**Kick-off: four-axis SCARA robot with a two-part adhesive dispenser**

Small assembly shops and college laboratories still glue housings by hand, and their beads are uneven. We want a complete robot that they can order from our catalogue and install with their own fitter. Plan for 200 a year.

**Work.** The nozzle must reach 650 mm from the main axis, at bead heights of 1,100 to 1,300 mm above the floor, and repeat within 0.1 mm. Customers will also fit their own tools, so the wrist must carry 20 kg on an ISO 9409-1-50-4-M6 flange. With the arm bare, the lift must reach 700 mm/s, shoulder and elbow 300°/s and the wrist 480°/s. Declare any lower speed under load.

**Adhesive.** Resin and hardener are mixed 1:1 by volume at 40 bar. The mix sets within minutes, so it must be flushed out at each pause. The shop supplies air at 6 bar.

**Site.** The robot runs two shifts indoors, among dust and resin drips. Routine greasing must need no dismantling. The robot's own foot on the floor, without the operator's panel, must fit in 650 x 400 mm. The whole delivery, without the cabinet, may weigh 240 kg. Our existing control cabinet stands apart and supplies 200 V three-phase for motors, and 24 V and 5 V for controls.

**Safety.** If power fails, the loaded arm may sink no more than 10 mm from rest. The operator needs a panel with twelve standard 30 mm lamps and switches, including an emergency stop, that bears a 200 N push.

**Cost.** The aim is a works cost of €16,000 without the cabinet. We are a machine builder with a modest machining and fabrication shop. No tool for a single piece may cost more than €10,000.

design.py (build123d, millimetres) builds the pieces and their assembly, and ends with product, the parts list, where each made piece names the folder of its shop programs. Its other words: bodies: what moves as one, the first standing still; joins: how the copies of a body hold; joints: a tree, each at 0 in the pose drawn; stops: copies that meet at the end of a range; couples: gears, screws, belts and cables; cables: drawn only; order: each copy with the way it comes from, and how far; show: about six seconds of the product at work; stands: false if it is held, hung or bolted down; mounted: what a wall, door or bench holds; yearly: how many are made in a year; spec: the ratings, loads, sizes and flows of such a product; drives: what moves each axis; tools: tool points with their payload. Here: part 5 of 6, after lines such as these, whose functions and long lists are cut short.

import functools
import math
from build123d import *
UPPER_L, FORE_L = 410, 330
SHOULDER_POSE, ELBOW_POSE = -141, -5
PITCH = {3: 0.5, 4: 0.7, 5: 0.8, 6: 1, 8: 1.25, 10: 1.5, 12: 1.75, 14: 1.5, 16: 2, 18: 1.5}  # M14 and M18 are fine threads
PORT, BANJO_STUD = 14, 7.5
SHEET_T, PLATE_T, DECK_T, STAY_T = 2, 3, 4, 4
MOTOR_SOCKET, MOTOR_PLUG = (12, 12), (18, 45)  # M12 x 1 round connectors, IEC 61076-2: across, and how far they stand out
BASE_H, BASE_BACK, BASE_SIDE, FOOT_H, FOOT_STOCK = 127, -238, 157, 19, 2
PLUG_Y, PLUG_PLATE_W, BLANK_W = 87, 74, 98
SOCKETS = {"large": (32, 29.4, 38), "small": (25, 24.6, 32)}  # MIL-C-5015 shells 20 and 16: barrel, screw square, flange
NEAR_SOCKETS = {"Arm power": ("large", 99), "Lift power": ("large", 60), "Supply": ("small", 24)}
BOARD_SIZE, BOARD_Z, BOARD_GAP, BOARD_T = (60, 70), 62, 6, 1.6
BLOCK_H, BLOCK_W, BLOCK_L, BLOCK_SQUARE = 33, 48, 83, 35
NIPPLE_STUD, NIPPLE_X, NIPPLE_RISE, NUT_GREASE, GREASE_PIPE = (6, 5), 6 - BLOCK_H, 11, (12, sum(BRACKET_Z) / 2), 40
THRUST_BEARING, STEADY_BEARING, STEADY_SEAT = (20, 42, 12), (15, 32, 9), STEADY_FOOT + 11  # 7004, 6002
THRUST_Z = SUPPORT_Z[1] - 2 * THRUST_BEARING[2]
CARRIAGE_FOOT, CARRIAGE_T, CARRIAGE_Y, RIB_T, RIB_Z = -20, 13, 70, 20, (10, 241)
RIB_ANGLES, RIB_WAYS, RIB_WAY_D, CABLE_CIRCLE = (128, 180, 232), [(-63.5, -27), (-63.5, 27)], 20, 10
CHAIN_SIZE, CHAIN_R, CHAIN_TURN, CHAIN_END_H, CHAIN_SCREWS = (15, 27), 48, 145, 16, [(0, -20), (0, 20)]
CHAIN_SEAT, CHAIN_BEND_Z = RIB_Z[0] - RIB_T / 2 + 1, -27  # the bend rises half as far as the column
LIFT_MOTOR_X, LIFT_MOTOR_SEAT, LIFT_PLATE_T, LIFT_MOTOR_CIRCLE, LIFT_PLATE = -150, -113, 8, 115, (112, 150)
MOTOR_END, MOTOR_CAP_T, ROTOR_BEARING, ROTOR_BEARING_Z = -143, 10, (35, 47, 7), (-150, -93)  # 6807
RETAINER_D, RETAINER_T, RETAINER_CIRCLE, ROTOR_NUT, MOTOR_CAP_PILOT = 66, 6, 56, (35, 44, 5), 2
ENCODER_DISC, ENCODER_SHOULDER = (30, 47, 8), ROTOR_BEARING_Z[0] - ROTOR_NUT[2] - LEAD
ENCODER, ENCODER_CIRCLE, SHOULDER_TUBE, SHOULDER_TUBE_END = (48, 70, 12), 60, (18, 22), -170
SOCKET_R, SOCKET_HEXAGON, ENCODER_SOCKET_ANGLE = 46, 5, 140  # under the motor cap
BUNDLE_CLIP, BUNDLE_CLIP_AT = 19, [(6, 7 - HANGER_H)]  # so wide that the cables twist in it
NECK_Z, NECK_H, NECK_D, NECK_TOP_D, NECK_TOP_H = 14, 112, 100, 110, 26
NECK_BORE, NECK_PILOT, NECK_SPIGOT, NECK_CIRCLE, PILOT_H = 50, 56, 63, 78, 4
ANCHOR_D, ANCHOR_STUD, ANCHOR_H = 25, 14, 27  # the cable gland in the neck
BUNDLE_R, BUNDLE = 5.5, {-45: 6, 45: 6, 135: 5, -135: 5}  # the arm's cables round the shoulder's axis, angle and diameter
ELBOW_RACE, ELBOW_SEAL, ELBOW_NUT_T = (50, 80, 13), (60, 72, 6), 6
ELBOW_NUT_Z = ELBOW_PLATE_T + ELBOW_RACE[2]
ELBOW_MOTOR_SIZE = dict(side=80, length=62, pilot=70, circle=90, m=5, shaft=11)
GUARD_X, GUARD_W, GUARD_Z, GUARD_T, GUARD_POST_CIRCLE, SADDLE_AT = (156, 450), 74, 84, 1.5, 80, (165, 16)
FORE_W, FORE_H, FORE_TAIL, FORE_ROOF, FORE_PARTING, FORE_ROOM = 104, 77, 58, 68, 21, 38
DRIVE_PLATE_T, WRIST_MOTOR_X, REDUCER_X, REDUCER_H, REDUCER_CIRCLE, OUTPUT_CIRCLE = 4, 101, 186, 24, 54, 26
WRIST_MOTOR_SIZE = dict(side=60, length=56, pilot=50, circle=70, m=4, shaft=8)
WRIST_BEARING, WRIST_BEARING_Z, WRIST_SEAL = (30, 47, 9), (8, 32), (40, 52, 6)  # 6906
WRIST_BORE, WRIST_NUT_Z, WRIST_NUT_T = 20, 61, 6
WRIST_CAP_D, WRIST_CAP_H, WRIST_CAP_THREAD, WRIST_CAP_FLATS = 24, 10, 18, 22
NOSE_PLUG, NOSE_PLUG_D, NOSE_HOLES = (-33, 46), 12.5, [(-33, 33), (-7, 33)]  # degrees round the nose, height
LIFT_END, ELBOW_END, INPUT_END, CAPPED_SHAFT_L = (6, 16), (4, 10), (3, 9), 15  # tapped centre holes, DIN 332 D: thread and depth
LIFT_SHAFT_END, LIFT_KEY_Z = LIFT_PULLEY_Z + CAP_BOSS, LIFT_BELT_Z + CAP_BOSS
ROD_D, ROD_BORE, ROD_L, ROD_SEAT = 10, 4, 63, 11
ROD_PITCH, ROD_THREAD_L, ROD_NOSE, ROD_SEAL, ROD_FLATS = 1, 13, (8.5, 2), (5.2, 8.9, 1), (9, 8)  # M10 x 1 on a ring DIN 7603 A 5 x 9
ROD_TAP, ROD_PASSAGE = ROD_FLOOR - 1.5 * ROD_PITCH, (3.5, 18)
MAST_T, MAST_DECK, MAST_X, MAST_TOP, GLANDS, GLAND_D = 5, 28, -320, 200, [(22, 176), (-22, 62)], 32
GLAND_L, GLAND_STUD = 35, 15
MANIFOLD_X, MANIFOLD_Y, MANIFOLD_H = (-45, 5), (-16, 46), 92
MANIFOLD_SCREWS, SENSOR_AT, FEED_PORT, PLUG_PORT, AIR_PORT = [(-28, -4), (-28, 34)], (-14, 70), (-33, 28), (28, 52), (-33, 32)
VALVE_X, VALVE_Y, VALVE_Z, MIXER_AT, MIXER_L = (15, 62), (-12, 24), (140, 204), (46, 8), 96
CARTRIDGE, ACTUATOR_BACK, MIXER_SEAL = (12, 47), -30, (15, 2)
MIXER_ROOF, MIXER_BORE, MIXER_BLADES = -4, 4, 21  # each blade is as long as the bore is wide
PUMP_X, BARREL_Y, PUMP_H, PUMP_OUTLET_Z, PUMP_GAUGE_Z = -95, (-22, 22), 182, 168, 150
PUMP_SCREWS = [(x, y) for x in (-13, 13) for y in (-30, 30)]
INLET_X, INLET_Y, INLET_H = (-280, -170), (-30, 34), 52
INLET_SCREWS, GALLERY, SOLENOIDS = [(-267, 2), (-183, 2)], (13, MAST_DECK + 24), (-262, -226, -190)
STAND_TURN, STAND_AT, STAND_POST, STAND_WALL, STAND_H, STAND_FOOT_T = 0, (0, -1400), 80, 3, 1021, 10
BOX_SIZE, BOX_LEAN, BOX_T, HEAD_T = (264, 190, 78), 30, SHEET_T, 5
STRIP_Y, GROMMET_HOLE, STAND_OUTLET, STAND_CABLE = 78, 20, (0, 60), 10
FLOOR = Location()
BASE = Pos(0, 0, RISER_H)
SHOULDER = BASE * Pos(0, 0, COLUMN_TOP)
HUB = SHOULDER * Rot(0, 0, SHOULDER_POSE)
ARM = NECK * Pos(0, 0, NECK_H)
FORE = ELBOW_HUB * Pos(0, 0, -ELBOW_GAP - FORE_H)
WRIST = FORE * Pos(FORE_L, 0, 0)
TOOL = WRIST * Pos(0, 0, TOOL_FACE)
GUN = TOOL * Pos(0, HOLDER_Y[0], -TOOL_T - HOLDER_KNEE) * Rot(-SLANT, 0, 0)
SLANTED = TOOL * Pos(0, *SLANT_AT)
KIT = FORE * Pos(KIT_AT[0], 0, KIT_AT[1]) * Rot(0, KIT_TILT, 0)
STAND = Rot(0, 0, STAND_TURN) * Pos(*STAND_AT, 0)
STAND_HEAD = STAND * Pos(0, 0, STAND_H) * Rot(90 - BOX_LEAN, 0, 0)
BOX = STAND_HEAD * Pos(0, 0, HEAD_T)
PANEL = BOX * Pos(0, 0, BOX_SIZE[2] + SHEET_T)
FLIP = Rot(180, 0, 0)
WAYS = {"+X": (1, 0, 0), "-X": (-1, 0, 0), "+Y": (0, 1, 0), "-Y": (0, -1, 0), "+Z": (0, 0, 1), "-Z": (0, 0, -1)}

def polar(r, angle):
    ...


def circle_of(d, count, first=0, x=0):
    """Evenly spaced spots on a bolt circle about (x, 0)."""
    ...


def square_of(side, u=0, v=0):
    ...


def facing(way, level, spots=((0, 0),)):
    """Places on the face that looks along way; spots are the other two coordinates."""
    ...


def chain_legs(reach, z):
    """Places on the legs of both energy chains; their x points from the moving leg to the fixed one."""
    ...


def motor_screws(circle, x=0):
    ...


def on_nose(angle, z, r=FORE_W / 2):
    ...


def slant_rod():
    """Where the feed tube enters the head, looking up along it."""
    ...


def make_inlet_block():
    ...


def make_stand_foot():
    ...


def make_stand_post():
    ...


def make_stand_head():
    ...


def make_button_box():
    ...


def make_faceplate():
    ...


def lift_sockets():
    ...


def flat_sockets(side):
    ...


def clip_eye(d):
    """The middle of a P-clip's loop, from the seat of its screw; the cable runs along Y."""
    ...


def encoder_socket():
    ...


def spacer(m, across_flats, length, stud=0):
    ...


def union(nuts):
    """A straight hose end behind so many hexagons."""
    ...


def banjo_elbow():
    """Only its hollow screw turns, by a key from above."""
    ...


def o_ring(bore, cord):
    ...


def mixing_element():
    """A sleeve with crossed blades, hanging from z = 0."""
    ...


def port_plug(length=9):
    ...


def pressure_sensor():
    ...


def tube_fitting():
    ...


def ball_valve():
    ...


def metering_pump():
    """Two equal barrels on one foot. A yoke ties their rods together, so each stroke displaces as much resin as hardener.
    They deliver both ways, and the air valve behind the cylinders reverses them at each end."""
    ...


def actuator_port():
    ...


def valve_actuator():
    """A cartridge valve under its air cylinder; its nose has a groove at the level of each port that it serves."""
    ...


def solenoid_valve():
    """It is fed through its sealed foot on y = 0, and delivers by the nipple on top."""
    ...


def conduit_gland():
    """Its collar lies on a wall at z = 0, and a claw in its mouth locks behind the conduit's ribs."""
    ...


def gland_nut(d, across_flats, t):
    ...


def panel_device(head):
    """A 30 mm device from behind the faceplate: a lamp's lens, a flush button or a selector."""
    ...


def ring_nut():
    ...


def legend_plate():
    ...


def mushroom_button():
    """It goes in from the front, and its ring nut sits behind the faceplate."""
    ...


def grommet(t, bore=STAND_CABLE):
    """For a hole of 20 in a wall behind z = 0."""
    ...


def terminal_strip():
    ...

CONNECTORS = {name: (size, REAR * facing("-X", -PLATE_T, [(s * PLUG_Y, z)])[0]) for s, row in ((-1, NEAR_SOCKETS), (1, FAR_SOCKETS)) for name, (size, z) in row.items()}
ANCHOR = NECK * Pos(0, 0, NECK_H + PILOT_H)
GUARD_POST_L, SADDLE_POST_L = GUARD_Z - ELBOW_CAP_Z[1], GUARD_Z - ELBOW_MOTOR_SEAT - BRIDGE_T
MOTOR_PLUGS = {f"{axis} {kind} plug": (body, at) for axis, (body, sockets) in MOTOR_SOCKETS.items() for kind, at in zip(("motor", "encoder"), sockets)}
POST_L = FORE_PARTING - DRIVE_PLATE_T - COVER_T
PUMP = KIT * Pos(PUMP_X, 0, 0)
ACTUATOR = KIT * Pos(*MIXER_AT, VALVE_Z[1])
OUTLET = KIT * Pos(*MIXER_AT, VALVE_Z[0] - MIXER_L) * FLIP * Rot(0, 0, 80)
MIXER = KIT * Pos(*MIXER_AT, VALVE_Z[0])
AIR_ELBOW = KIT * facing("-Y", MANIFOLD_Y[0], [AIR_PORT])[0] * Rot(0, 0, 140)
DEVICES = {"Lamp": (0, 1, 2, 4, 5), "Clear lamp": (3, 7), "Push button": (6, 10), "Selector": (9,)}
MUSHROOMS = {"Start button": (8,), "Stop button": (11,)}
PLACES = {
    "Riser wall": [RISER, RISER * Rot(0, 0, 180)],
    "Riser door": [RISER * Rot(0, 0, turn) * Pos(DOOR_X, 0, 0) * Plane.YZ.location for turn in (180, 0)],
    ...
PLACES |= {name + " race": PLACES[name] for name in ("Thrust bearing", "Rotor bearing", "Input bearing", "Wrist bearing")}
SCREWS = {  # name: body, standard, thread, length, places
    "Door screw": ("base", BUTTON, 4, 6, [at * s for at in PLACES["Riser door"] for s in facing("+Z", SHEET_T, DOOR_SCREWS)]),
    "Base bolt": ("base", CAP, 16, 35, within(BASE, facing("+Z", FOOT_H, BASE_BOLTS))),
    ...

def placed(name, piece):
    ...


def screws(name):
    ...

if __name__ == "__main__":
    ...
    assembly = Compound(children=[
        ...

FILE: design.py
        MIXER * Pos(0, 0, 0.375 * MIXER_SEAL[1]) * o_ring(*MIXER_SEAL),  # Mixer seal-1
        MIXER * Pos(0, 0, MIXER_ROOF) * mixing_element(),  # Mixing element-1
        OUTLET * banjo_elbow(),  # Outlet elbow-1
        ACTUATOR * valve_actuator(),  # Valve actuator-1
        ACTUATOR * actuator_port()[0] * union(1),  # Actuator union-1
        *placed("Valve elbow", banjo_elbow()),  # Valve elbow
        *placed("Purge fitting", tube_fitting()),  # Purge fitting
        AIR_ELBOW * banjo_elbow(),  # Air elbow-1
        KIT * facing("+Z", MANIFOLD_H, [FEED_PORT])[0] * union(3),  # Check valve-1
        *placed("Port plug", port_plug()),  # Port plug
        *placed("Pressure sensor", pressure_sensor()),  # Pressure sensor
        *placed("Gauge fitting", tube_fitting()),  # Gauge fitting
        PUMP * metering_pump(),  # Metering pump-1
        *placed("Pump elbow", banjo_elbow()),  # Pump elbow
        KIT * make_inlet_block(),  # Inlet block-1
        *placed("Ball valve", ball_valve()),  # Ball valve
        *placed("Inlet elbow", banjo_elbow()),  # Inlet elbow
        *placed("Solenoid valve", solenoid_valve()),  # Solenoid valve
        KIT * Pos(SOLENOIDS[2], INLET_Y[1], MAST_DECK) * solenoid_valve(),  # Flush valve-1
        *placed("Conduit gland", conduit_gland()),  # Conduit gland
        *placed("Gland nut", gland_nut(GLAND_D, 44, 8)),  # Gland nut

        STAND * make_stand_foot(),  # Stand foot-1
        STAND * make_stand_post(),  # Stand post-1
        STAND_HEAD * make_stand_head(),  # Stand head-1
        BOX * make_button_box(),  # Button box-1
        *placed("Box spacer", spacer(5, 8, BOX_SIZE[2] - BOX_T, 6)),  # Box spacer
        PANEL * make_faceplate(),  # Faceplate-1
        *placed("Lamp", panel_device("lamp")),  # Lamp
        *placed("Clear lamp", panel_device("lamp")),  # Clear lamp
        *placed("Push button", panel_device("button")),  # Push button
        *placed("Selector", panel_device("selector")),  # Selector
        *placed("Start button", mushroom_button()),  # Start button
        *placed("Stop button", mushroom_button()),  # Stop button
        BOX * Pos(0, 0, BOX_T) * terminal_strip(),  # Terminal strip-1
        BOX * Pos(0, 0, BOX_T) * grommet(BOX_T),  # Box grommet-1
        STAND * facing("+Y", STAND_POST / 2, [STAND_OUTLET])[0] * grommet(STAND_WALL),  # Post grommet-1
        *placed("Ring nut", ring_nut()),  # Ring nut
        *placed("Legend plate", legend_plate()),  # Legend plate

        *screws("Door screw"),  # Door screw
        *screws("Base bolt"),  # Base bolt
        *screws("Foot screw"),  # Foot screw
        *screws("Earth screw"),  # Earth screw
        *screws("Side screw"),  # Side screw
        *screws("Plate screw"),  # Plate screw
        *screws("Socket screw"),  # Socket screw
        *screws("Board screw"),  # Board screw
        *screws("Deck screw"),  # Deck screw
        *screws("Stay screw"),  # Stay screw
        *screws("Chain screw"),  # Chain screw
        *screws("Pedestal screw"),  # Pedestal screw
        *screws("Frame bolt"),  # Frame bolt
        *screws("Rail screw"),  # Rail screw
        *screws("Support screw"),  # Support screw
        *screws("Cap screw"),  # Cap screw
        *screws("Switch screw"),  # Switch screw
        *screws("Frame clip screw"),  # Frame clip screw
        *screws("Lift motor screw"),  # Lift motor screw
        *screws("Lift plate screw"),  # Lift plate screw
        *screws("Screw pulley set screw"),  # Screw pulley set screw
        *screws("Motor pulley set screw"),  # Motor pulley set screw
        *screws("Screw end bolt"),  # Screw end bolt
        *screws("Motor end bolt"),  # Motor end bolt
        *screws("Screw pulley screw"),  # Screw pulley screw
        *screws("Motor pulley screw"),  # Motor pulley screw
        *screws("Nut screw"),  # Nut screw
        *screws("Bracket screw"),  # Bracket screw
        *screws("Block screw"),  # Block screw
        *screws("Rib screw"),  # Rib screw
        *screws("Column screw"),  # Column screw
        *screws("Saddle screw"),  # Saddle screw
        *screws("Flange bolt"),  # Flange bolt
        *screws("Housing screw"),  # Housing screw
        *screws("Shoulder spline screw"),  # Shoulder spline screw
        *screws("Tie screw"),  # Tie screw
        *screws("Retainer screw"),  # Retainer screw
        *screws("Stator screw"),  # Stator screw
        *screws("Shoulder stop screw"),  # Shoulder stop screw
        *screws("Encoder screw"),  # Encoder screw
        *screws("Hanger screw"),  # Hanger screw
        *screws("Bundle clip screw"),  # Bundle clip screw
        *screws("Shoulder cup screw"),  # Shoulder cup screw
        *screws("Disc screw"),  # Disc screw
        *screws("Elbow stop screw"),  # Elbow stop screw
        *screws("Neck bolt"),  # Neck bolt
        *screws("Lid screw"),  # Lid screw
        *screws("Clamp screw"),  # Clamp screw
        *screws("Elbow plate screw"),  # Elbow plate screw
        *screws("Elbow spline screw"),  # Elbow spline screw
        *screws("Elbow cap screw"),  # Elbow cap screw
        *screws("Elbow motor screw"),  # Elbow motor screw
        *screws("Bridge screw"),  # Bridge screw
        *screws("Guard screw"),  # Guard screw
        *screws("Elbow pulley set screw"),  # Elbow pulley set screw
        *screws("Elbow motor set screw"),  # Elbow motor set screw
        *screws("Elbow end screw"),  # Elbow end screw
        *screws("Elbow cup screw"),  # Elbow cup screw
        *screws("Forearm bolt"),  # Forearm bolt
        *screws("Drive plate screw"),  # Drive plate screw
        *screws("Wrist motor screw"),  # Wrist motor screw
        *screws("Reducer screw"),  # Reducer screw
        *screws("Wrist housing screw"),  # Wrist housing screw
        *screws("Cover screw"),  # Cover screw
        *screws("Wrist motor set screw"),  # Wrist motor set screw
        *screws("Input set screw"),  # Input set screw
        *screws("Input end screw"),  # Input end screw
        *screws("Output screw"),  # Output screw
        *screws("Tool screw"),  # Tool screw
        *screws("Holder screw"),  # Holder screw
        *screws("Gun screw"),  # Gun screw
        *screws("Holder side screw"),  # Holder side screw
        *screws("Slant screw"),  # Slant screw
        *screws("Head screw"),  # Head screw
        *screws("Cradle screw"),  # Cradle screw
        *screws("Bed screw"),  # Bed screw
        *screws("Mast screw"),  # Mast screw
        *screws("Manifold screw"),  # Manifold screw
        *screws("Pump screw"),  # Pump screw
        *screws("Post screw"),  # Post screw
        *screws("Valve screw"),  # Valve screw
        *screws("Inlet screw"),  # Inlet screw
        *screws("Solenoid screw"),  # Solenoid screw
        *screws("Strip screw"),  # Strip screw
        *screws("Faceplate screw"),  # Faceplate screw
    ])

# ================================================================ product
LIGHT, DARK, WHITE = "#d8dbd4 paint", "#68735f paint", "#f2f2ee paint"
BLACK, STEEL, ALU, BLACKENED = "#2b2e29 paint", "steel", "aluminium", "blackened steel"
S235, DC01, C45, CRMO, IRON = "mild steel S235", "steel DC01", "steel C45", "alloy steel 42CrMo4", "cast iron"
AL, A356, STAINLESS = "aluminium 6061-T6", "aluminium A356", "stainless steel 304"


def thread(male, d, pitch, start, end, x=0, y=0):
    return {"male": male, "d": d, "pitch": pitch, "from": [x, y, start], "to": [x, y, end]}


def tapped_at(places, m, depth, pitch=None):
    return [{"male": False, "d": m, "pitch": pitch or PITCH[m], "from": list(at.position), "to": list((at * Pos(0, 0, -depth)).position)} for at in places]


def socket_threads(places):
    return [row | {"male": True} for row in tapped_at([at * FLIP for at in places], *MOTOR_SOCKET, 1)]


MADE = {  # name: body, material, finish, and its folder where two names share one
    "Riser foot": ("base", S235, DARK), "Riser wall": ("base", S235, DARK), "Riser top": ("base", S235, DARK), "Riser door": ("base", DC01, DARK),
    "Base": ("base", IRON, DARK), "Side cover": ("base", DC01, DARK), "Deck": ("base", S235, DARK), "Pedestal": ("base", A356, DARK),
    "Power plate": ("base", S235, DARK), "Signal plate": ("base", S235, DARK), "Board plate": ("base", S235, DARK), "Junction board": ("base", "FR4", "green plastic"),
    "Cover stay": ("base", S235, "zinc steel"), "Cover lug": ("base", S235, "zinc steel"),
    "Lift frame": ("base", IRON, IRON), "Screw support": ("base", C45, BLACKENED), "Bearing cap": ("base", C45, BLACKENED), "Screw steady": ("base", AL, ALU),
    "Lift motor plate": ("base", S235, BLACKENED), "Screw pulley": ("lift screw", AL, ALU, "lift_pulley"), "Motor pulley": ("lift rotor", AL, ALU, "lift_pulley"),
    "Nut bracket": ("column", C45, BLACKENED), "Carriage": ("column", IRON, IRON), "Column tube": ("column", S235, LIGHT), "Column ring": ("column", S235, LIGHT),
    "Duct": ("column", AL, "#4a5245 paint"), "Duct saddle": ("column", AL, "#4a5245 paint"),
    "Column flange": ("column", C45, BLACKENED), "Gear housing": ("column", AL, ALU), "Motor housing": ("column", AL, ALU), "Motor cap": ("column", AL, ALU),
    "Rotor shaft": ("shoulder rotor", CRMO, STEEL), "Shoulder hub": ("upper arm", CRMO, STEEL), "Shoulder clamp disc": ("upper arm", C45, STEEL),
    "Shoulder cable tube": ("upper arm", STAINLESS, "chrome"), "Neck": ("upper arm", A356, LIGHT), "Cable disc": ("upper arm", "acetal (POM)", "white plastic"),
    "Upper arm": ("upper arm", A356, LIGHT), "Arm lid": ("upper arm", AL, LIGHT), "Conduit clamp": ("upper arm", "acetal (POM)", "black plastic"),
    "Motor bridge": ("upper arm", S235, BLACKENED), "Elbow motor pulley": ("elbow rotor", AL, ALU), "Elbow pulley": ("elbow input", AL, ALU),
    "Elbow spacer": ("elbow input", C45, STEEL), "Elbow shaft": ("elbow input", CRMO, STEEL), "Elbow cap": ("upper arm", AL, ALU), "Elbow plate": ("upper arm", C45, LIGHT),
    "Elbow hub": ("forearm", CRMO, STEEL), "Belt guard": ("upper arm", DC01, "zinc steel"), "Elbow cable tube": ("forearm", STAINLESS, "stainless steel"),
    "Forearm": ("forearm", A356, LIGHT), "Forearm cover": ("forearm", DC01, LIGHT), "Drive plate": ("forearm", S235, BLACKENED),
    "Wrist motor pulley": ("wrist rotor", AL, ALU, "small_pulley"), "Input pulley": ("reducer input", AL, ALU, "small_pulley"), "Reducer pulley": ("reducer output", AL, ALU),
    "Wrist housing": ("forearm", AL, ALU), "Wrist shaft": ("wrist", CRMO, STEEL), "Wrist spacer": ("wrist", C45, STEEL), "Wrist sleeve": ("wrist", C45, STEEL), "Wrist pulley": ("wrist", AL, ALU),
    "Wrist cap": ("forearm", STAINLESS, "stainless steel"), "Tool plate": ("wrist", AL, BLACK), "Gun holder": ("wrist", AL, BLACK), "Gun mount": ("wrist", AL, ALU),
    "Slant frame": ("wrist", AL, BLACK), "Slant head": ("wrist", AL, BLACK), "Slant rod": ("wrist", STAINLESS, "stainless steel"),
    "Cradle": ("forearm", S235, DARK), "Bed": ("forearm", AL, BLACK), "Mast": ("forearm", "aluminium 5052-H32", BLACK), "Manifold": ("forearm", AL, ALU),
    "Valve post": ("forearm", AL, ALU), "Valve block": ("forearm", AL, ALU), "Mixer": ("forearm", STAINLESS, "stainless steel"), "Inlet block": ("forearm", AL, "#4a5245 paint"),
    "Stand foot": ("base", S235, LIGHT), "Stand post": ("base", S235, LIGHT), "Stand head": ("base", S235, LIGHT), "Button box": ("base", DC01, LIGHT), "Faceplate": ("base", DC01, WHITE),
    "Screw pulley cap": ("lift screw", C45, BLACKENED, "lift_pulley_cap"), "Motor pulley cap": ("lift rotor", C45, BLACKENED, "lift_pulley_cap"), "Bearing retainer": ("column", AL, ALU),
    "Elbow pulley cap": ("elbow rotor", AL, ALU), "Input pulley cap": ("reducer input", AL, ALU), "Belt flange": ("reducer output", DC01, "zinc steel"), "Cable hanger": ("column", S235, "zinc steel"),
}

LIFT_MOTOR_NAME = "AC servo motor 200 V 900 W, 4.3 N m at 2000 rpm, peak 12 N m, 3000 rpm at most, with thermal switch, multi-turn absolute encoder and 24 V spring-applied brake 8 N m"
SHOULDER_MOTOR_NAME, ENCODER_NAME = "frameless AC servo motor 110 x 44, 200 V 1 kW, 2.4 N m at 4000 rpm, peak 7 N m, with thermal switch", "hollow-shaft multi-turn absolute encoder 5 V, bore 30"
ELBOW_MOTOR_NAME = "flat AC servo motor 80 square x 62, short shaft, 200 V 200 W, 0.64 N m at 3000 rpm, peak 2.2 N m, 6500 rpm at most, with thermal switch and multi-turn absolute encoder"
WRIST_MOTOR_NAME = "flat AC servo motor 60 square x 56, short shaft, 200 V 100 W, 0.32 N m at 3000 rpm, peak 1.1 N m, 6500 rpm at most, with thermal switch and multi-turn absolute encoder"
SHOULDER_GEAR_NAME, ELBOW_GEAR_NAME = "strain wave gear set, size 32, 80:1, keyed bore", "strain wave gear set, size 25 short cup, 100:1, keyed bore"
WRIST_GEAR_NAME, BALL_SCREW_NAME = "strain wave reducer unit, size 17, 50:1", "ball screw 25 x 20 with flanged nut, greased through its body"
PORT_STUD, TUBE_STUD = [thread(True, PORT, PITCH[PORT], 0, -9)], [thread(True, 5, PITCH[5], 0, -4)]
PANEL_THREAD = [thread(True, 30, 1.5, 0, 10)]
INSERTS = {"Arm power": "20-27, 14 poles", "Lift power": "20-4W, 4 poles", "Supply": "16S-8, 5 poles", "Arm signal": "20-29Z, 17 poles", "Lift signal": "16S-1W, 7 poles"}  # no plug fits another's socket
CHAIN_END, STOP_NAME = "flanged end bracket with tie comb, for energy chain 15 x 27", "polyurethane stop bush 16 x 40 x 19 on a steel sleeve"
POWER_POLES, ENCODER_POLES = "M12 S-coded, three crimp contacts and leading earth, 630 V 12 A", "M12 A-coded, shielded, eight crimp contacts, 30 V 2 A"
CONDUIT_GLAND = ("conduit gland M32 x 1.5 with locking claw", "#b9bdb4 plastic", 40, [thread(True, GLAND_D, 1.5, -2, -GLAND_STUD)])
NIPPLE_THREAD = [thread(True, NIPPLE_STUD[0], 1, 0, -NIPPLE_STUD[1])]
RUBBER, ZINC, OLIVE = "black rubber", "zinc steel", "#59624f paint"


def bearing(name, body, turns_in, size, grams):
    return {name: (body, size, STEEL, round(0.65 * grams)), name + " race": (turns_in, size, STEEL, round(0.35 * grams))}


BOUGHT = {  # name: body, what is bought, finish, grams, threads
    "Eye bolt": ("base", "lifting eye bolt M10", ZINC, 60, [thread(True, 10, PITCH[10], 0, -17)]),
    "Board spacer": ("base", "hexagon spacer M3 x 6, male-female", "brass", 1, [thread(True, 3, PITCH[3], 0, -3), thread(False, 3, PITCH[3], BOARD_GAP, 1)]),
    **{f"{name} socket": ("base", f"keyed box receptacle MS3102, insert {INSERTS[name]}, 250 V 13 A", OLIVE, 45, [thread(True, SOCKETS[size][0] - 4, 1.4, 6, 18)]) for name, (size, _) in CONNECTORS.items()},
    **{f"{name} plug": ("base", f"keyed cable plug MS3106 with clamp, insert {INSERTS[name]}, 250 V 13 A", OLIVE, 90, [thread(False, SOCKETS[size][0] - 4, 1.4, 7, 18)]) for name, (size, _) in CONNECTORS.items()},
    "Spare plug": ("base", "hexagon blanking screw M14 x 1.5", BLACKENED, 30, [thread(True, PORT, PITCH[PORT], 0, -12)]), "Spare nut": ("base", "ISO4035 M14x1.5"),
    "Wiper": ("base", "polyurethane wiper seal 180 x 206 x 8", "white rubber", 55),
    "Frame dowel": ("base", "ISO2338 8x24"), "Tool dowel": ("wrist", "ISO2338 6x14"), "Neck dowel": ("upper arm", "ISO2338 6x16"),
    "Diamond pin": ("base", "hardened diamond locating pin, 24 long, shank 10 m6, head 8 f7", STEEL, 10),
    "Rail": ("base", "profile rail, size 25 x 580", STEEL, 1560),
    "Guide block": ("column", "ball guide block, size 25", STEEL, 400, tapped_at(facing("-X", -BLOCK_H, square_of(BLOCK_SQUARE)), 6, 10) + tapped_at(facing("+Z", BLOCK_L / 2, [(NIPPLE_X, 0)]), NIPPLE_STUD[0], 8)),
    "Block nipple": ("column", "funnel grease nipple DIN 3405 C M6, 90 degrees", ZINC, 8, NIPPLE_THREAD),
    "Nut nipple": ("column", "funnel grease nipple DIN 3405 A M6 on an extension of 40", ZINC, 12, NIPPLE_THREAD),
    "Grease cap": ("column", "countersunk NBR rubber closing cap 12.5", "#d8dbd4 rubber", 0.9),
    **{name: (body, "keyed plug " + (POWER_POLES if "motor" in name else ENCODER_POLES), "black plastic", 25, [thread(False, MOTOR_SOCKET[0], 1, 3, MOTOR_SOCKET[1])]) for name, (body, _) in MOTOR_PLUGS.items()},

    "Shoulder socket": ("column", "keyed panel socket " + POWER_POLES, ZINC, 20, PORT_STUD + socket_threads(facing("+Z", SOCKET_HEXAGON))),
    **bearing("Thrust bearing", "base", "lift screw", "angular-contact ball bearing 7004, 20 x 42 x 12", 68),
    **bearing("Steady bearing", "base", "lift screw", "BEARING 6002", 32),
    "Ball screw": ("lift screw", BALL_SCREW_NAME, STEEL, 2100, [thread(True, THRUST_BEARING[0], 1, THRUST_Z - 12, THRUST_Z + 1), *tapped_at(facing("-Z", LIFT_SHAFT_END), *LIFT_END)]),
    "Ball nut": ("column", BALL_SCREW_NAME, STEEL, 400),
    "Screw locknut": ("lift screw", "precision locknut M20 x 1", BLACKENED, 30, [thread(False, THRUST_BEARING[0], 1, 0, 8)]),
    "Buffer": ("base", "polyurethane buffer ring 27 x 38 x 23", "#c89a3c rubber", 15),
    "Overtravel switch": ("base", "ferrous-sensing reed switch 24 V 0.5 A, normally closed", "#d9a514 plastic", 30),
    "Cable bush": ("column", "split rubber cable bush 20, three ways", RUBBER, 5), "Earth lug": ("base", "serrated ring terminal M6", "brass", 2),
    "Frame clip": ("base", "nylon P-clip 4 for M4", "white plastic", 0.5), "Bundle clip": ("column", "nylon P-clip 19 for M4", "white plastic", 1.1),
    "Moving chain end": ("column", CHAIN_END, "black plastic", 5), "Fixed chain end": ("base", CHAIN_END, "black plastic", 5),
    "Screw key": ("lift screw", "parallel key DIN 6885 6 x 6 x 18", STEEL, 5), "Motor key": ("lift rotor", "parallel key DIN 6885 6 x 6 x 18", STEEL, 5),
    "Lift belt": ("base", "toothed belt HTD 520-8M-20", RUBBER, 60),
    "Lift motor": ("base", LIFT_MOTOR_NAME, BLACK, 6900, socket_threads(lift_sockets())),
    "Lift motor shaft": ("lift rotor", LIFT_MOTOR_NAME, STEEL, 290, tapped_at(facing("-Z", LIFT_SHAFT_END - LIFT_MOTOR_SEAT), *LIFT_END)),
    "Duct elbow": ("column", "bulkhead hose elbow M14 x 1.5", ZINC, 120, [thread(True, PORT, PITCH[PORT], 0, -20)]), "Duct nut": ("column", "ISO4035 M14x1.5"),
    "Duct gland": ("column", *CONDUIT_GLAND), "Duct gland nut": ("column", "gland locknut M32 x 1.5, 36 across flats", "brass", 16, [thread(False, GLAND_D, 1.5, 0, 6)]),
    "Duct plug": ("column", "rubber closing cap 25", RUBBER, 4),
    "Duct bush": ("column", "split rubber cable bush 25, four ways", RUBBER, 7),
    "Shoulder stop": ("column", STOP_NAME, "#c9ccc4 rubber", 35), "Elbow stop": ("upper arm", STOP_NAME, "#c9ccc4 rubber", 35),
    "Shoulder seal": ("column", "NBR lip seal 100 x 114 x 8", RUBBER, 25),
    **bearing("Shoulder bearing", "column", "upper arm", "crossed-roller bearing 80 x 120 x 16", 700),
    "Shoulder circular spline": ("column", SHOULDER_GEAR_NAME, STEEL, 520), "Shoulder flexspline": ("upper arm", SHOULDER_GEAR_NAME, STEEL, 140),
    "Shoulder wave generator": ("shoulder rotor", SHOULDER_GEAR_NAME, STEEL, 230), "Shoulder key": ("shoulder rotor", "parallel key DIN 6885 6 x 4 x 12", STEEL, 2),
    "Shoulder stator": ("column", SHOULDER_MOTOR_NAME, "copper", 1500), "Shoulder rotor": ("shoulder rotor", SHOULDER_MOTOR_NAME, STEEL, 550),
    **bearing("Rotor bearing", "column", "shoulder rotor", "sealed ball bearing 6807, 35 x 47 x 7", 29),
    "Rotor washer": ("column", "wave spring washer 41.5 x 46.5 x 0.4, free height 2.5, fitted 0.8", STEEL, 1),
    "Rotor locknut": ("shoulder rotor", "thin self-locking ring nut M35 x 1", BLACKENED, 19, [thread(False, ROTOR_NUT[0], 1, 0, ROTOR_NUT[2])]),
    "Rotor seal": ("column", "FKM lip seal 35 x 47 x 7", RUBBER, 7), "Tube seal": ("shoulder rotor", "FKM lip seal 22 x 28 x 4", RUBBER, 1),
    "Shoulder encoder": ("column", ENCODER_NAME, "#b3261e plastic", 60, socket_threads(encoder_socket())), "Encoder disc": ("shoulder rotor", ENCODER_NAME, ALU, 20),
    "Cable gland": ("upper arm", "cable gland M25 x 1.5, long thread, with slit insert for four cables of 5 to 6", "#b9bdb4 plastic", 20, [thread(True, ANCHOR_D, 1.5, -2, -ANCHOR_STUD)]),
    "Cable gland nut": ("upper arm", "gland locknut M25 x 1.5", "brass", 12, [thread(False, ANCHOR_D, 1.5, 0, 5)]),
    "Bumper": ("upper arm", "polyurethane bumper with stud M6", "#c9ccc4 plastic", 10, [thread(True, 6, PITCH[6], 0, -7)]),
    "Elbow motor": ("upper arm", ELBOW_MOTOR_NAME, BLACK, 1050, tapped_at(facing("+Z", 0, motor_screws(ELBOW_MOTOR_SIZE["circle"])), 5, 10) + socket_threads(flat_sockets(ELBOW_MOTOR_SIZE["side"]))),
    "Elbow motor shaft": ("elbow rotor", ELBOW_MOTOR_NAME, STEEL, 45, tapped_at(facing("+Z", CAPPED_SHAFT_L), *ELBOW_END)),
    "Elbow belt": ("upper arm", "toothed belt HTD 550-5M-9", RUBBER, 20),
    **bearing("Input bearing", "upper arm", "elbow input", "BEARING 6805", 22),
    "Elbow circular spline": ("upper arm", ELBOW_GEAR_NAME, STEEL, 150), "Elbow flexspline": ("forearm", ELBOW_GEAR_NAME, STEEL, 40),
    "Elbow wave generator": ("elbow input", ELBOW_GEAR_NAME, STEEL, 70), "Elbow key": ("elbow input", "parallel key DIN 6885 3 x 3 x 6", STEEL, 0.4),
    **bearing("Elbow bearing", "upper arm", "forearm", "crossed-roller bearing 50 x 80 x 13", 270),
    "Elbow seal": ("upper arm", "NBR lip seal 60 x 72 x 6", RUBBER, 10),
    "Elbow locknut": ("forearm", "thin self-locking ring nut M50 x 1.5", BLACKENED, 55, [thread(False, ELBOW_RACE[0], 1.5, 0, ELBOW_NUT_T)]),
    **{name: ("upper arm", f"hexagon spacer M4 x {length}, male-female", ZINC, length / 4, [thread(True, 4, PITCH[4], 0, -stud), thread(False, 4, PITCH[4], length, length - 10)])
       for name, length, stud in (("Guard post", GUARD_POST_L, 6), ("Saddle post", SADDLE_POST_L, 4))},
    "Guard grommet": ("upper arm", "rubber grommet 20 x 1.5, bore 14", RUBBER, 2), "Cable saddle": ("upper arm", "nylon saddle for two cables of 5", "white plastic", 1),
    "Arm plug": ("upper arm", "rubber blind grommet 62 x 6", "#d8dbd4 rubber", 8), "Forearm plug": ("forearm", "rubber blind grommet 62 x 9", "#d8dbd4 rubber", 10),
    "Nose plug": ("forearm", "rubber closing cap 12.5", "#d8dbd4 rubber", 0.7),
    "Cover post": ("forearm", "hexagon spacer M4 x 15.5, male-female", ZINC, 4, [thread(True, 4, PITCH[4], 0, -4), thread(False, 4, PITCH[4], POST_L, POST_L - 10)]),
    "Wrist motor": ("forearm", WRIST_MOTOR_NAME, BLACK, 540, tapped_at(facing("+Z", 0, motor_screws(WRIST_MOTOR_SIZE["circle"])), 4, 8) + socket_threads(flat_sockets(WRIST_MOTOR_SIZE["side"]))),
    "Wrist motor shaft": ("wrist rotor", WRIST_MOTOR_NAME, STEEL, 22),
    "First belt": ("forearm", "toothed belt HTD 270-5M-9", RUBBER, 10), "Wrist belt": ("forearm", "toothed belt HTD 480-8M-15", RUBBER, 40),
    "Wrist reducer": ("forearm", WRIST_GEAR_NAME, STEEL, 300, tapped_at(facing("-Z", 0, motor_screws(REDUCER_CIRCLE)), 4, 9)),
    "Reducer input": ("reducer input", WRIST_GEAR_NAME, STEEL, 13, tapped_at(facing("+Z", CAPPED_SHAFT_L), *INPUT_END)),
    "Reducer output": ("reducer output", WRIST_GEAR_NAME, STEEL, 120, tapped_at(facing("+Z", REDUCER_H, circle_of(OUTPUT_CIRCLE, 6)), 4, 10)),
    "Wrist seal": ("forearm", "NBR lip seal 40 x 52 x 6", RUBBER, 7),
    **bearing("Wrist bearing", "forearm", "wrist", "sealed ball bearing 6906, 30 x 47 x 9", 50),
    "Wrist key": ("wrist", "parallel key DIN 6885 6 x 4 x 14", STEEL, 3),
    "Wrist locknut": ("wrist", "self-locking ring nut M30 x 1.5", BLACKENED, 40, [thread(False, WRIST_BEARING[0], 1.5, 0, WRIST_NUT_T)]),
    "Gun": ("wrist", "no-drip needle nozzle, opens at 1.5 bar", "#9aa094 paint", 110),
    "Rod seal": ("wrist", "soft aluminium sealing ring DIN 7603 A 5 x 9 x 1", ALU, 0.1),
    "Bleed plug": ("forearm", "hexagon plug M5 with seal ring, 100 bar", ZINC, 5, TUBE_STUD),
    "Bracket fitting": ("wrist", "compression tube fitting M5 with seal ring, 100 bar", ZINC, 8, TUBE_STUD),
    "Gauge fitting": ("forearm", "compression tube fitting M5 with seal ring, 100 bar", ZINC, 8, TUBE_STUD),
    "Purge fitting": ("forearm", "non-return tube fitting M5 with seal ring, 100 bar", ZINC, 8, TUBE_STUD),
    **{name: ("forearm", "banjo hose elbow M14 x 1.5 with hollow screw and seal rings, 100 bar", ZINC, 110, [thread(True, PORT, PITCH[PORT], 0, -BANJO_STUD)]) for name in ("Outlet elbow", "Valve elbow", "Pump elbow", "Inlet elbow", "Air elbow")},
    "Valve actuator": ("forearm", "two-component cartridge valve with seals, opened by air at 6 bar, shut by its spring", OLIVE, 220, PORT_STUD + tapped_at(actuator_port(), PORT, 10)),
    "Mixer seal": ("forearm", "ORING 15x2", "black FKM rubber"), "Mixing element": ("forearm", "static mixing element 12 x 84, 21 blades in a bore of 4", "white plastic", 9),
    "Actuator union": ("forearm", "hose union M14 x 1.5 with seal ring", ZINC, 60, PORT_STUD),
    "Check valve": ("forearm", "check valve with hose end and seal ring M14 x 1.5", ZINC, 120, PORT_STUD),
    "Port plug": ("forearm", "hexagon plug M14 x 1.5 with seal ring", ZINC, 30, PORT_STUD),
    "Pressure sensor": ("forearm", "pressure sensor 24 V 4-20 mA, 60 bar, with seal ring", OLIVE, 60, PORT_STUD),
    "Metering pump": ("forearm", "air-driven twin-barrel metering pump with yoked rods, double-acting, self-reversing, mix 1:1, pressure 9:1, on the return stroke 8:1, 2 x 4.5 cm3 a stroke of 40, with 24 V stroke sensor", "#7c8575 paint", 2000,
                      tapped_at(facing("-Z", 0, PUMP_SCREWS), 6, 14) + tapped_at(facing("+Z", PUMP_H, [(0, y) for y in BARREL_Y]), PORT, 10)),
    "Ball valve": ("forearm", "ball valve M14 x 1.5 with seal ring", ZINC, 110, [*PORT_STUD, thread(False, PORT, PITCH[PORT], 34, 24)]),
    "Solenoid valve": ("forearm", "solenoid air valve 3/2 with foot gasket, 24 V 2 W", "#c9ccc4 paint", 80),
    "Flush valve": ("forearm", "solenoid valve 2/2 for solvent with foot gasket, 50 bar, 24 V 4 W", "#c9ccc4 paint", 90),
    "Conduit gland": ("forearm", *CONDUIT_GLAND),
    "Gland nut": ("forearm", "gland locknut M32 x 1.5", ZINC, 35, [thread(False, GLAND_D, 1.5, 0, 8)]),
    "Box spacer": ("base", "hexagon spacer M5 x 76, male-female", ZINC, 30, [thread(True, 5, PITCH[5], 0, -6), thread(False, 5, PITCH[5], BOX_SIZE[2] - BOX_T, BOX_SIZE[2] - BOX_T - 12.5)]),
    "Lamp": ("base", "pilot lamp 30 mm, 24 V 1 W", "#25211f plastic", 70, PANEL_THREAD), "Clear lamp": ("base", "pilot lamp 30 mm, 24 V 1 W, clear lens", "#aab2a4 plastic", 70, PANEL_THREAD),
    "Push button": ("base", "push button 30 mm, 24 V 2 A", "black plastic", 70, PANEL_THREAD), "Selector": ("base", "selector switch 30 mm, 24 V 2 A", "black plastic", 80, PANEL_THREAD),
    "Start button": ("base", "mushroom push button 30 mm, 24 V 2 A", "white plastic", 80, [thread(True, 30, 1.5, 0, -18)]),
    "Stop button": ("base", "emergency stop button 30 mm, two channels, 24 V 2 A", "#555d4d plastic", 80, [thread(True, 30, 1.5, 0, -18)]),
    "Terminal strip": ("base", "double terminal strip with cable clamp, 26 poles, 250 V 6 A", "#c9ccc4 plastic", 70),
    "Box grommet": ("base", "strain-relief rubber grommet 20 x 2", RUBBER, 2), "Post grommet": ("base", "strain-relief rubber grommet 20 x 3", RUBBER, 2),
    "Ring nut": ("base", "ring nut M30 x 1.5", "chrome", 12, [thread(False, 30, 1.5, 0, 10)]), "Legend plate": ("base", "blank legend plate 44 x 48 for a 30 mm device", "white plastic", 2),
}


def copies(*names):
    """The copies of these pieces; a name that ends in a number is one copy."""
    count = lambda name: len(SCREWS[name][4] if name in SCREWS else PLACES.get(name, [0]))
    return [copy for name in names for copy in ([name] if name[-1].isdigit() else [f"{name}-{k + 1}" for k in range(count(name))])]


def pieces():
    made = {name: {"folder": folder[0] if folder else name.lower().replace(" ", "_"), "material": material, "finish": finish} for name, (_, material, finish, *folder) in MADE.items()}
    made["Wrist shaft"]["threads"] = [thread(True, WRIST_BEARING[0], 1.5, WRIST_NUT_Z, WRIST_NUT_Z + WRIST_NUT_T)]
    made["Mixer"]["threads"] = [thread(True, PORT, PITCH[PORT], 2.5, 9), thread(False, PORT, PITCH[PORT], -MIXER_L, 10 - MIXER_L)]
    made["Valve block"]["threads"] = tapped_at(facing("-Z", VALVE_Z[0], [MIXER_AT]), PORT, 10)
    made["Elbow hub"]["threads"] = [thread(True, ELBOW_RACE[0], 1.5, ELBOW_NUT_Z - 1, ELBOW_NUT_Z + ELBOW_NUT_T)]
    made["Rotor shaft"]["threads"] = [thread(True, ROTOR_NUT[0], 1, ENCODER_SHOULDER, ROTOR_BEARING_Z[0])]
    made["Slant rod"]["threads"] = [thread(True, ROD_D, ROD_PITCH, ROD_SEAT - ROD_THREAD_L, ROD_SEAT - ROD_NOSE[1])]
    made["Slant head"]["threads"] = tapped_at([slant_rod() * FLIP], ROD_D, ROD_TAP, ROD_PITCH)
    made["Wrist cap"]["threads"] = [thread(True, WRIST_CAP_THREAD, PITCH[WRIST_CAP_THREAD], -2, FORE_ROOF - FORE_H + 1)]
    made["Forearm"]["threads"] = tapped_at(facing("+Z", FORE_H, [(FORE_L, 0)]), WRIST_CAP_THREAD, FORE_H - FORE_ROOF)
    bought = {name: dict(zip(("bought", "finish", "grams", "threads"), row[1:])) for name, row in BOUGHT.items()}
    return made | bought | {name: {"bought": f"{kind} M{m}x{length}"} for name, (_, kind, m, length, _) in SCREWS.items()}


def bodies():
    found = {}
    for name, (body, *_) in (MADE | BOUGHT | SCREWS).items():
        found.setdefault(body, []).extend(copies(name))
    return found


def point(frame, *p):
    return [round(v, 2) for v in (frame * Pos(*p)).position]


def heading(frame, way):
    way = WAYS.get(way, way) if isinstance(way, str) else Vector(way).normalized()
    return [round(v, 5) for v in (frame * Pos(*way)).position - frame.position]


def put(way, travel, *names, frame=BASE):
    return {"put": copies(*names), "from": heading(frame, way), "travel": travel}


def first(*names):
    return {"put": copies(*names)}


def in_turn(*steps):
    return [s for step in steps for s in (step if isinstance(step, list) else [step])]


def fit(name, way, travel, *steps, frame=BASE):
    """A group that is built on the bench and then put in as one."""
    return [{"group": name, "steps": in_turn(*steps)}, {"put": ["@" + name], "from": heading(frame, way), "travel": travel}]


def along_own_axes(name, travel, only=slice(None)):
    """Each copy goes in along its own z; those that are parallel share a step."""
    ways = {}
    for copy, at in list(zip(copies(name), SCREWS[name][4] if name in SCREWS else PLACES[name]))[only]:
        ways.setdefault(tuple(heading(at, "+Z")), []).append(copy)
    return [{"put": names, "from": list(way), "travel": travel} for way, names in ways.items()]


def fasten(*names):
    return [step for name in names for step in along_own_axes(name, SCREWS[name][3] + 12)]


def hinge(name, on, moves, frame, span=None, **more):
    return {"name": name, "type": "hinge", "on": on, "moves": moves, "at": point(frame, 0, 0, 0), "axis": [0, 0, 1], **({"range": span} if span else {}), **more}


def rings(name, k=1):
    return f"{name}-{k}", f"{name} race-{k}"


def greased_blocks(way, travel, *numbers):
    return [step for k in numbers for step in fit(f"block {k}", way, travel, first(f"Guide block-{k}"), along_own_axes("Block nipple", 15, slice(k - 1, k)))]


def plug_in(axis, rise):
    """Both plugs of a motor come from above or below, and are then pushed onto their sockets."""
    return [{"put": copies(name), "path": [[28 * c for c in heading(at, "+Z")], [0, 0, rise]]} for name, (_, at) in MOTOR_PLUGS.items() if name.startswith(axis)]


LIFT_STEPS = fit("lift", "+Z", 300,
    first("Lift frame"), put("-X", 30, "Rail"), fasten("Rail screw"), greased_blocks("-Z", 180, 1, 3),
    fit("screw", "+Z", 680,
        first("Ball screw", "Ball nut"), put("+Z", 420, "Nut bracket"), fasten("Nut screw"),
        fit("support", "-Z", 200,
            first("Screw support"), put("+Z", 40, *rings("Thrust bearing")), put("+Z", 30, *rings("Thrust bearing", 2)),
            put("+Z", 20, "Bearing cap"), fasten("Cap screw"), put("+Z", 20, "Buffer-1")),
        put("-Z", 90, "Screw locknut"),
        fit("steady", "+Z", 60, first("Screw steady"), put("+Z", 30, *rings("Steady bearing")), put("-Z", 20, "Buffer-2"))),
    fasten("Support screw"), put("-X", 50, "Overtravel switch"), fasten("Switch screw"), along_own_axes("Frame clip", 15), fasten("Frame clip screw"),
    greased_blocks("+Z", 440, 2, 4),
    fit("carriage", "-X", 40, first("Carriage"), put("+Z", 30, "Cable bush")),
    fasten("Block screw", "Bracket screw"), put("-X", 60, "Nut nipple"), put("-Z", 30, "Moving chain end"), fasten("Rib screw"), put("-Z", 30, "Frame dowel", "Diamond pin"),
    fit("column", "+Z", 560, first("Column tube"), put("+Z", 20, "Column ring")), fasten("Column screw"), along_own_axes("Grease cap", 15))

BASE_STEPS = fit("base", "+Z", 170,
    first("Base"), put("+Z", 140, "Eye bolt", "Earth lug"), fasten("Earth screw"), LIFT_STEPS, fasten("Frame bolt"), put("-X", 20, "Screw key"),
    fit("lift motor", "-Z", 240,
        first("Lift motor", "Lift motor shaft"), put("-Z", 70, "Lift motor plate"), fasten("Lift motor screw"),
        put("+X", 20, "Motor key"), put("-Z", 40, "Motor pulley"), fasten("Motor pulley set screw")),
    put("-Z", 40, "Screw pulley"), fasten("Screw pulley set screw"), put("-Z", 40, "Lift belt"), put("-Z", 20, "Screw pulley cap", "Motor pulley cap"),
    fasten("Screw pulley screw", "Motor pulley screw", "Screw end bolt", "Motor end bolt", "Lift plate screw"), plug_in("Lift", 60))

COVER_STEPS = in_turn(
    fit("board", "-X", 30, first("Board plate"), put("+X", 20, "Board spacer"), put("+X", 20, "Junction board"), fasten("Board screw")),
    put("-X", 20, "Power plate"), fit("signal plate", "-X", 30, first("Signal plate"), put("-X", 20, "Spare plug"), put("+X", 20, "Spare nut")), fasten("Plate screw"),
    put("-X", 30, *(name + " socket" for name in CONNECTORS)), fasten("Socket screw"),
    put("-Y", 20, "Side cover-1"), put("+Y", 20, "Side cover-2"), fasten("Side screw"),
    fit("deck", "+Z", 620, first("Deck"), put("+Z", 20, "Cover stay", "Cover lug", "Fixed chain end"), fasten("Stay screw", "Chain screw")), fasten("Deck screw"),
    put("+Z", 620, "Pedestal"), fasten("Pedestal screw"), put("+Z", 440, "Wiper"))

SHOULDER_STEPS = fit("shoulder drive", "+Z", 200,
    first("Gear housing"), put("-Z", 40, "Shoulder circular spline"), fasten("Shoulder spline screw"),
    fit("shoulder output", "+Z", 190,
        first("Shoulder hub"), put("-Z", 30, *rings("Shoulder bearing")), put("-Z", 20, "Shoulder clamp disc"), fasten("Disc screw"),
        put("-Z", 20, "Shoulder flexspline"), fasten("Shoulder cup screw"), put("+Z", 200, "Shoulder cable tube")),
    put("+Z", 40, "Column flange"), fasten("Housing screw"), put("+Z", 30, "Shoulder seal"), put("+Z", 20, "Shoulder stop"), fasten("Shoulder stop screw"),
    fit("shoulder motor", "-Z", 130,
        first("Motor housing"), put("-Z", 60, "Shoulder stator"), fasten("Stator screw"), put("-Z", 70, "Rotor washer"),
        fit("shoulder rotor", "-Z", 100,
            first("Rotor shaft"), put("-Z", 70, "Shoulder rotor"), put("+Z", 50, *rings("Rotor bearing", 2)), put("+Z", 10, "Tube seal")),
        fit("motor cap", "-Z", 35,
            first("Motor cap"), put("+Z", 20, *rings("Rotor bearing")), put("+Z", 15, "Bearing retainer"), fasten("Retainer screw"), put("-Z", 20, "Shoulder socket")),
        put("-Z", 25, "Rotor locknut"), put("+Z", 40, "Rotor seal"), put("+X", 15, "Shoulder key"), put("+Z", 30, "Shoulder wave generator"),
        put("-Z", 20, "Shoulder encoder", "Encoder disc"), fasten("Encoder screw")),
    fasten("Tie screw"), plug_in("Shoulder", -20),
    fit("cable hanger", "-Z", 30, first("Cable hanger"), along_own_axes("Bundle clip", 15), fasten("Bundle clip screw")), fasten("Hanger screw"))

UPPER_ARM_STEPS = fit("upper arm", "+Z", 50,
    first("Upper arm"), put("-Z", 20, "Arm plug", "Elbow stop"), fasten("Elbow stop screw"),
    fit("elbow output", "-Z", 100,
        first("Elbow hub"), put("+Z", 30, *rings("Elbow bearing")), put("+Z", 20, "Elbow locknut"),
        put("+Z", 20, "Elbow flexspline"), fasten("Elbow cup screw"), put("-Z", 100, "Elbow cable tube")),
    put("-Z", 30, "Elbow plate"), fasten("Elbow plate screw"), put("-Z", 20, "Elbow seal"),
    fit("elbow input", "+Z", 80,
        first("Elbow cap"), put("-Z", 20, *rings("Input bearing")), put("-Z", 50, "Elbow shaft"),
        put("+Z", 35, "Elbow spacer-1"), put("+Z", 30, *rings("Input bearing", 2)),
        {"put": copies("Elbow key"), "path": [point(Rot(0, 0, SHOULDER_POSE), 5, 0, 0), [0, 0, -20]]},
        put("-Z", 20, "Elbow wave generator"), put("-Z", 20, "Elbow circular spline"), fasten("Elbow spline screw"),
        put("+Z", 25, "Elbow spacer-2"), put("+Z", 25, "Elbow pulley"), fasten("Elbow pulley set screw")),
    fasten("Elbow cap screw"),
    fit("elbow motor", "+Z", 95,
        first("Elbow motor", "Elbow motor shaft"), put("+Z", 30, "Motor bridge"), fasten("Elbow motor screw"), put("+Z", 25, "Elbow motor pulley"), fasten("Elbow motor set screw")),
    put("+Z", 30, "Elbow belt"), put("+Z", 20, "Elbow pulley cap"), fasten("Elbow end screw", "Bridge screw"),
    put("+Z", 45, "Guard post", "Saddle post"), fit("belt guard", "+Z", 20, first("Belt guard"), put("+Z", 10, "Guard grommet")), put("+Z", 20, "Cable saddle"), fasten("Guard screw"))

FOREARM_STEPS = in_turn(
    fit("forearm", "-Z", 30, first("Forearm"), put("+Z", 20, "Wrist cap", "Forearm plug"), put("+Z", 15, "Nose plug", frame=FORE * on_nose(*NOSE_PLUG))), fasten("Forearm bolt"),
    fit("wrist drive", "-Z", 80,
        first("Drive plate"), put("+Z", 30, "Wrist motor", "Wrist motor shaft"), fasten("Wrist motor screw"),
        put("+Z", 30, "Wrist reducer", "Reducer input", "Reducer output"), fasten("Reducer screw"),
        put("+Z", 20, "Belt flange"), fit("reducer pulley", "+Z", 20, first("Reducer pulley"), put("-Z", 25, "Wrist belt")), fasten("Output screw"),
        put("-Z", 25, "Input pulley"), fasten("Input set screw"),
        fit("first belt", "-Z", 25, first("Wrist motor pulley"), put("+Z", 20, "First belt")), fasten("Wrist motor set screw"),
        put("-Z", 15, "Input pulley cap"), fasten("Input end screw"), put("-Z", 20, "Cover post")),
    fasten("Drive plate screw"), plug_in("Wrist", -60),
    fit("wrist", "-Z", 80,
        first("Wrist housing"), put("-Z", 30, *rings("Wrist bearing")), put("-Z", 20, "Wrist seal"), put("-Z", 80, "Wrist shaft"),
        put("+Z", 55, "Wrist sleeve"), put("+Z", 40, *rings("Wrist bearing", 2)), put("+Z", 35, "Wrist spacer"), put("+X", 20, "Wrist key", frame=WRIST),
        put("+Z", 35, "Wrist pulley"), put("+Z", 20, "Wrist locknut")),
    fasten("Wrist housing screw"), put("-Z", 85, "Forearm cover"), fasten("Cover screw"))

TOOL_STEPS = in_turn(
    fit("tool", "-Z", 40, first("Tool plate"), put("+Z", 20, "Tool dowel"), put("-Z", 20, "Gun holder"), fasten("Holder screw")),
    fasten("Tool screw", "Holder side screw"), put("-Z", 20, "Gun mount", frame=GUN), put("-Z", 20, "Gun", frame=GUN), fasten("Gun screw"),
    fit("wrist", "+X", 40,
        first("Slant frame"),
        fit("slant head", "+Z", 30, first("Slant head"), [put("-Z", 20, name, frame=SLANTED * slant_rod()) for name in ("Rod seal", "Slant rod")], along_own_axes("Bracket fitting", 15)),
        fasten("Head screw"), frame=TOOL),
    fasten("Slant screw"))

DISPENSER_STEPS = in_turn(
    put("+Z", 20, "Cradle"), fasten("Cradle screw"),
    fit("dispenser", "+Z", 40,
        first("Bed"),
        fit("manifold", "+Z", 20,
            first("Manifold"), along_own_axes("Pressure sensor", 20), put("+Z", 20, "Check valve", "Gauge fitting", frame=KIT), put("+X", 20, "Port plug-1", frame=KIT),
            put("-Y", 20, "Air elbow", frame=KIT),
            fit("valve", "+X", 20,
                first("Valve block"), put("+Z", 55, "Valve actuator", frame=KIT), put("-X", 20, "Actuator union", frame=KIT), put("+X", 15, "Bleed plug", frame=KIT),
                along_own_axes("Purge fitting", 15), along_own_axes("Valve elbow", 20), put("-X", 10, "Valve post", frame=KIT), fasten("Valve screw"), frame=KIT),
            fasten("Post screw"), put("-Z", 10, "Mixer seal", frame=KIT),
            fit("mixer", "-Z", 20, first("Mixer"), put("-Z", 95, "Mixing element", frame=KIT), put("-Z", 20, "Outlet elbow", frame=KIT), frame=KIT), frame=KIT),
        fasten("Manifold screw"), put("+Z", 25, "Metering pump", frame=KIT), fasten("Pump screw"), along_own_axes("Pump elbow", 20),
        fit("mast", "-X", 20,
            first("Mast"), put("-X", 25, "Conduit gland", frame=KIT), put("+X", 20, "Gland nut", frame=KIT),
            fit("inlet", "+Z", 10,
                first("Inlet block"), put("-X", 20, "Port plug-2", frame=KIT), along_own_axes("Ball valve", 20), along_own_axes("Inlet elbow", 20),
                put("+Y", 20, "Solenoid valve", "Flush valve", frame=KIT), fasten("Solenoid screw"), frame=KIT),
            fasten("Inlet screw"), frame=KIT),
        fasten("Mast screw"), frame=KIT),
    fasten("Bed screw"))

STAND_STEPS = in_turn(
    fit("stand", "+Z", 20, first("Stand foot"), put("+Z", 20, "Stand post"), put("+Z", 20, "Stand head", frame=BOX)),
    put("+Y", 15, "Post grommet", frame=STAND), put("+Z", 20, "Button box", frame=BOX), along_own_axes("Box spacer", 90),
    put("+Z", 90, "Terminal strip", "Box grommet", frame=BOX), fasten("Strip screw"),
    fit("faceplate", "+Z", 70,
        first("Faceplate"), put("+Z", 10, "Legend plate", frame=PANEL), put("-Z", 40, *DEVICES, frame=PANEL), put("+Z", 60, *MUSHROOMS, frame=PANEL), along_own_axes("Ring nut", 60), frame=PANEL),
    fasten("Faceplate screw"))

# Cables and hoses are drawn in as each joint is closed; each belt goes on before its second flange, and its motor's plate then slides to tension it
ORDER = in_turn(
    first("Riser foot"), put("+Z", 30, "Riser wall"), put("+Z", 30, "Riser top"), along_own_axes("Riser door", 20), fasten("Door screw"),
    BASE_STEPS, fasten("Base bolt", "Foot screw"), COVER_STEPS, SHOULDER_STEPS, fasten("Flange bolt"),
    fit("duct", "+X", 30,
        first("Duct"), put("-Z", 45, "Duct nut"), put("-Y", 30, "Duct elbow"),
        put("-Z", 125, "Duct gland nut-2"), put("+Y", 25, "Duct gland-2"), put("+Z", 60, "Duct gland nut-1"), put("+Y", 25, "Duct gland-1"),
        put("-Z", 20, "Duct saddle-1"), put("+Z", 20, "Duct saddle-2"), put("+Z", 15, "Duct plug"), put("-Z", 25, "Duct bush")),
    fasten("Saddle screw"),
    fit("neck", "+Z", 20, first("Neck"), along_own_axes("Bumper", 20), put("+Z", 20, "Neck dowel"),
        fit("cable anchor", "+Z", 25, first("Cable disc"), put("+Z", 20, "Cable gland"), put("-Z", 15, "Cable gland nut"))),
    UPPER_ARM_STEPS, fasten("Neck bolt"), plug_in("Elbow", 70), FOREARM_STEPS,
    put("+Z", 20, "Arm lid"), fasten("Lid screw"), put("+Z", 20, "Conduit clamp"), fasten("Clamp screw"),
    TOOL_STEPS, DISPENSER_STEPS, put("-X", 30, *(name + " plug" for name in CONNECTORS)), STAND_STEPS)

WELDS = [("Riser wall", "Riser foot"), ("Riser wall", "Riser top"), ("Column ring", "Column tube"), ("Stand post", "Stand foot"), ("Stand head", "Stand post")]
BONDED = [
    ("Buffer-1", "Bearing cap"), ("Buffer-2", "Screw steady"), ("Shoulder rotor", "Rotor shaft"), ("Encoder disc", "Rotor shaft"),
    ("Shoulder wave generator", "Rotor shaft"), ("Elbow wave generator", "Elbow shaft"),  # their keys carry the torque
    ("Shoulder cable tube", "Shoulder hub"), ("Elbow cable tube", "Elbow hub"),
]
PRESS_FITS = [  # dowels, seals, bushes, caps and grommets are drawn at their nominal size and bring their own interference
    ("Wiper", "Pedestal"), ("Frame dowel", "Lift frame"), ("Diamond pin", "Lift frame"), ("Cable bush", "Carriage"),
    ("Thrust bearing race", "Ball screw"), ("Steady bearing race", "Ball screw"),
    ("Grease cap", "Column tube"), ("Duct plug", "Duct saddle-2"), ("Duct bush", "Duct saddle-1"),
    ("Shoulder seal", "Column flange"), ("Shoulder bearing race", "Shoulder hub"), ("Shoulder stator", "Motor housing"),
    ("Rotor bearing race", "Rotor shaft"), ("Rotor seal", "Motor housing"), ("Tube seal", "Rotor shaft"), ("Cable disc", "Neck"), ("Neck dowel", "Neck"),
    ("Elbow seal", "Elbow plate"), ("Elbow bearing race", "Elbow hub"), ("Input bearing race", "Elbow shaft"), ("Arm plug", "Upper arm"), ("Guard grommet", "Belt guard"),
    ("Wrist seal", "Wrist housing"), ("Wrist bearing race", "Wrist shaft"), ("Forearm plug", "Forearm"), ("Nose plug", "Forearm"),
    ("Post grommet", "Stand post"), ("Box grommet", "Button box"), ("Tool dowel", "Tool plate"),
]


def joins(pairs, how):
    return [[a, b, how] for one, other in pairs for a in copies(one) for b in copies(other)]


def geared(follows, drive, ratio, follower, driver):
    return {"follows": follows, "drive": drive, "ratio": ratio, "between": copies(follower, driver), "unit": True}


def belted(follows, drive, follower, driver, band):
    return {"follows": follows, "drive": drive, "between": copies(follower, driver), "belt": band + "-1"}


def drive(joint, case, rotor, rated, peak, speed, brake=False):
    return {"joint": joint, "by": copies(case, rotor), "rated": rated, "peak": peak, "speed": speed, "brake": brake}


def cable(d, finish, *legs):
    """legs: a body, a frame, and points in that frame; a point may end in the way that the cable runs there."""
    stops = [(body, frame, p) for body, frame, *points in legs for p in points]
    spots = [Vector(point(frame, *p[:3])) for _, frame, p in stops]
    chords = [(b - a).normalized() for a, b in zip(spots, spots[1:])]
    ways = [a + b for a, b in zip(chords[:1] + chords, chords + chords[-1:])]
    through = [[body, list(spot), heading(frame, p[3]) if len(p) > 3 else heading(FLOOR, way)] for (body, frame, p), spot, way in zip(stops, spots, ways)]
    return {"d": d, "finish": finish, "through": through}


def round_the_bend(side, v):
    """The legs of an energy chain from the deck to the carriage, v beside its middle line"""
    frame = BASE * chain_legs(0, 0)[side > 0]
    return [("base", frame, (2 * CHAIN_R, v, BASE_H + DECK_T + CHAIN_END_H - 4, "-Z")),
            ("column", frame, (2 * CHAIN_R, v, CHAIN_BEND_Z, "-Z"), (CHAIN_R, v, CHAIN_BEND_Z - CHAIN_R, "-X"), (0, v, CHAIN_BEND_Z, "+Z"), (0, v, CHAIN_SEAT - 4, "+Z"))]


def through_column(side, k):
    """From a socket over the deck, round an energy chain and up through the carriage's ribs"""
    u, v = polar(CABLE_CIRCLE / 2, 120 * k)
    lane, (x, y), frame = (0, 6.5, -6.5)[k], RIB_WAYS[side > 0], BASE * chain_legs(0, 0)[side > 0]
    entry, rise = (frame * Pos(2 * CHAIN_R, side * lane, 0)).position, 7 * (0, 1, -1)[k]
    return [("base", BASE, (-227, side * (PLUG_Y - 2 + rise), NEAR_SOCKETS["Arm power"][1] - 4, "+X"), (-194, side * (64 + rise), BASE_H + 8, "+Z"),
             ((entry.X - 194) / 2, (entry.Y + side * (64 + rise)) / 2, BASE_H + 52, (entry.X + 194, entry.Y - side * (64 + rise), 0)), (entry.X, entry.Y, BASE_H + 24, "-Z")),
            *round_the_bend(side, side * lane), ("column", frame, (0, side * lane, CHAIN_SEAT + RIB_T, "+Z")),
            ("column", BASE, (x + u, y + v, RIB_Z[1] - RIB_T, "+Z"), (x + u, y + v, RIB_Z[1] + RIB_T, "+Z"))]


def through_shoulder(angle):
    """Through the hanger's clip and up the hollow shoulder drive; the twist lies between the carriage and the gland in the neck."""
    u, v = polar(BUNDLE_R, angle + SHOULDER_POSE)
    eye = Pos(*point(PLACES["Bundle clip"][0], *clip_eye(BUNDLE_CLIP)))
    return [("column", eye, (u, v, 0, "+Z")), ("column", SHOULDER, (u, v, SHOULDER_TUBE_END - 3, "+Z")),
            ("upper arm", HUB, (*polar(BUNDLE_R, angle), NECK_Z + 8, "+Z")), ("upper arm", ANCHOR, *((*polar(BUNDLE_R, angle), z, "+Z") for z in (-ANCHOR_STUD, ANCHOR_H)))]


def into(plug):
    return *MOTOR_PLUGS[plug], (0, 0, MOTOR_PLUG[1], "-Z")


def to_elbow_motor(kind, side):
    return [("upper arm", ARM, (32, 7 * side, PILOT_H + ANCHOR_H + 26, "+X")), into(f"Elbow {kind} plug")]


def to_wrist_motor(kind, side):
    """The saddle holds it, and it twists freely from there to the motor: 450 mm for 145 degrees each way."""
    y, level = 2.6 * side, GUARD_Z + GUARD_T + 2.5
    return [("upper arm", ARM, (50, 4 * side, level - 2, "+X"), (GUARD_X[0] - 6, y, level, "+X"), (UPPER_L - 70, y, level, "+X"),
             (UPPER_L - 12, y, level + 2.4, "+X"), (UPPER_L + 3.4, y, level - 13, "-Z")),
            ("forearm", FORE, (-2, y, FORE_ROOF + 4, "-Z")), into(f"Wrist {kind} plug")]
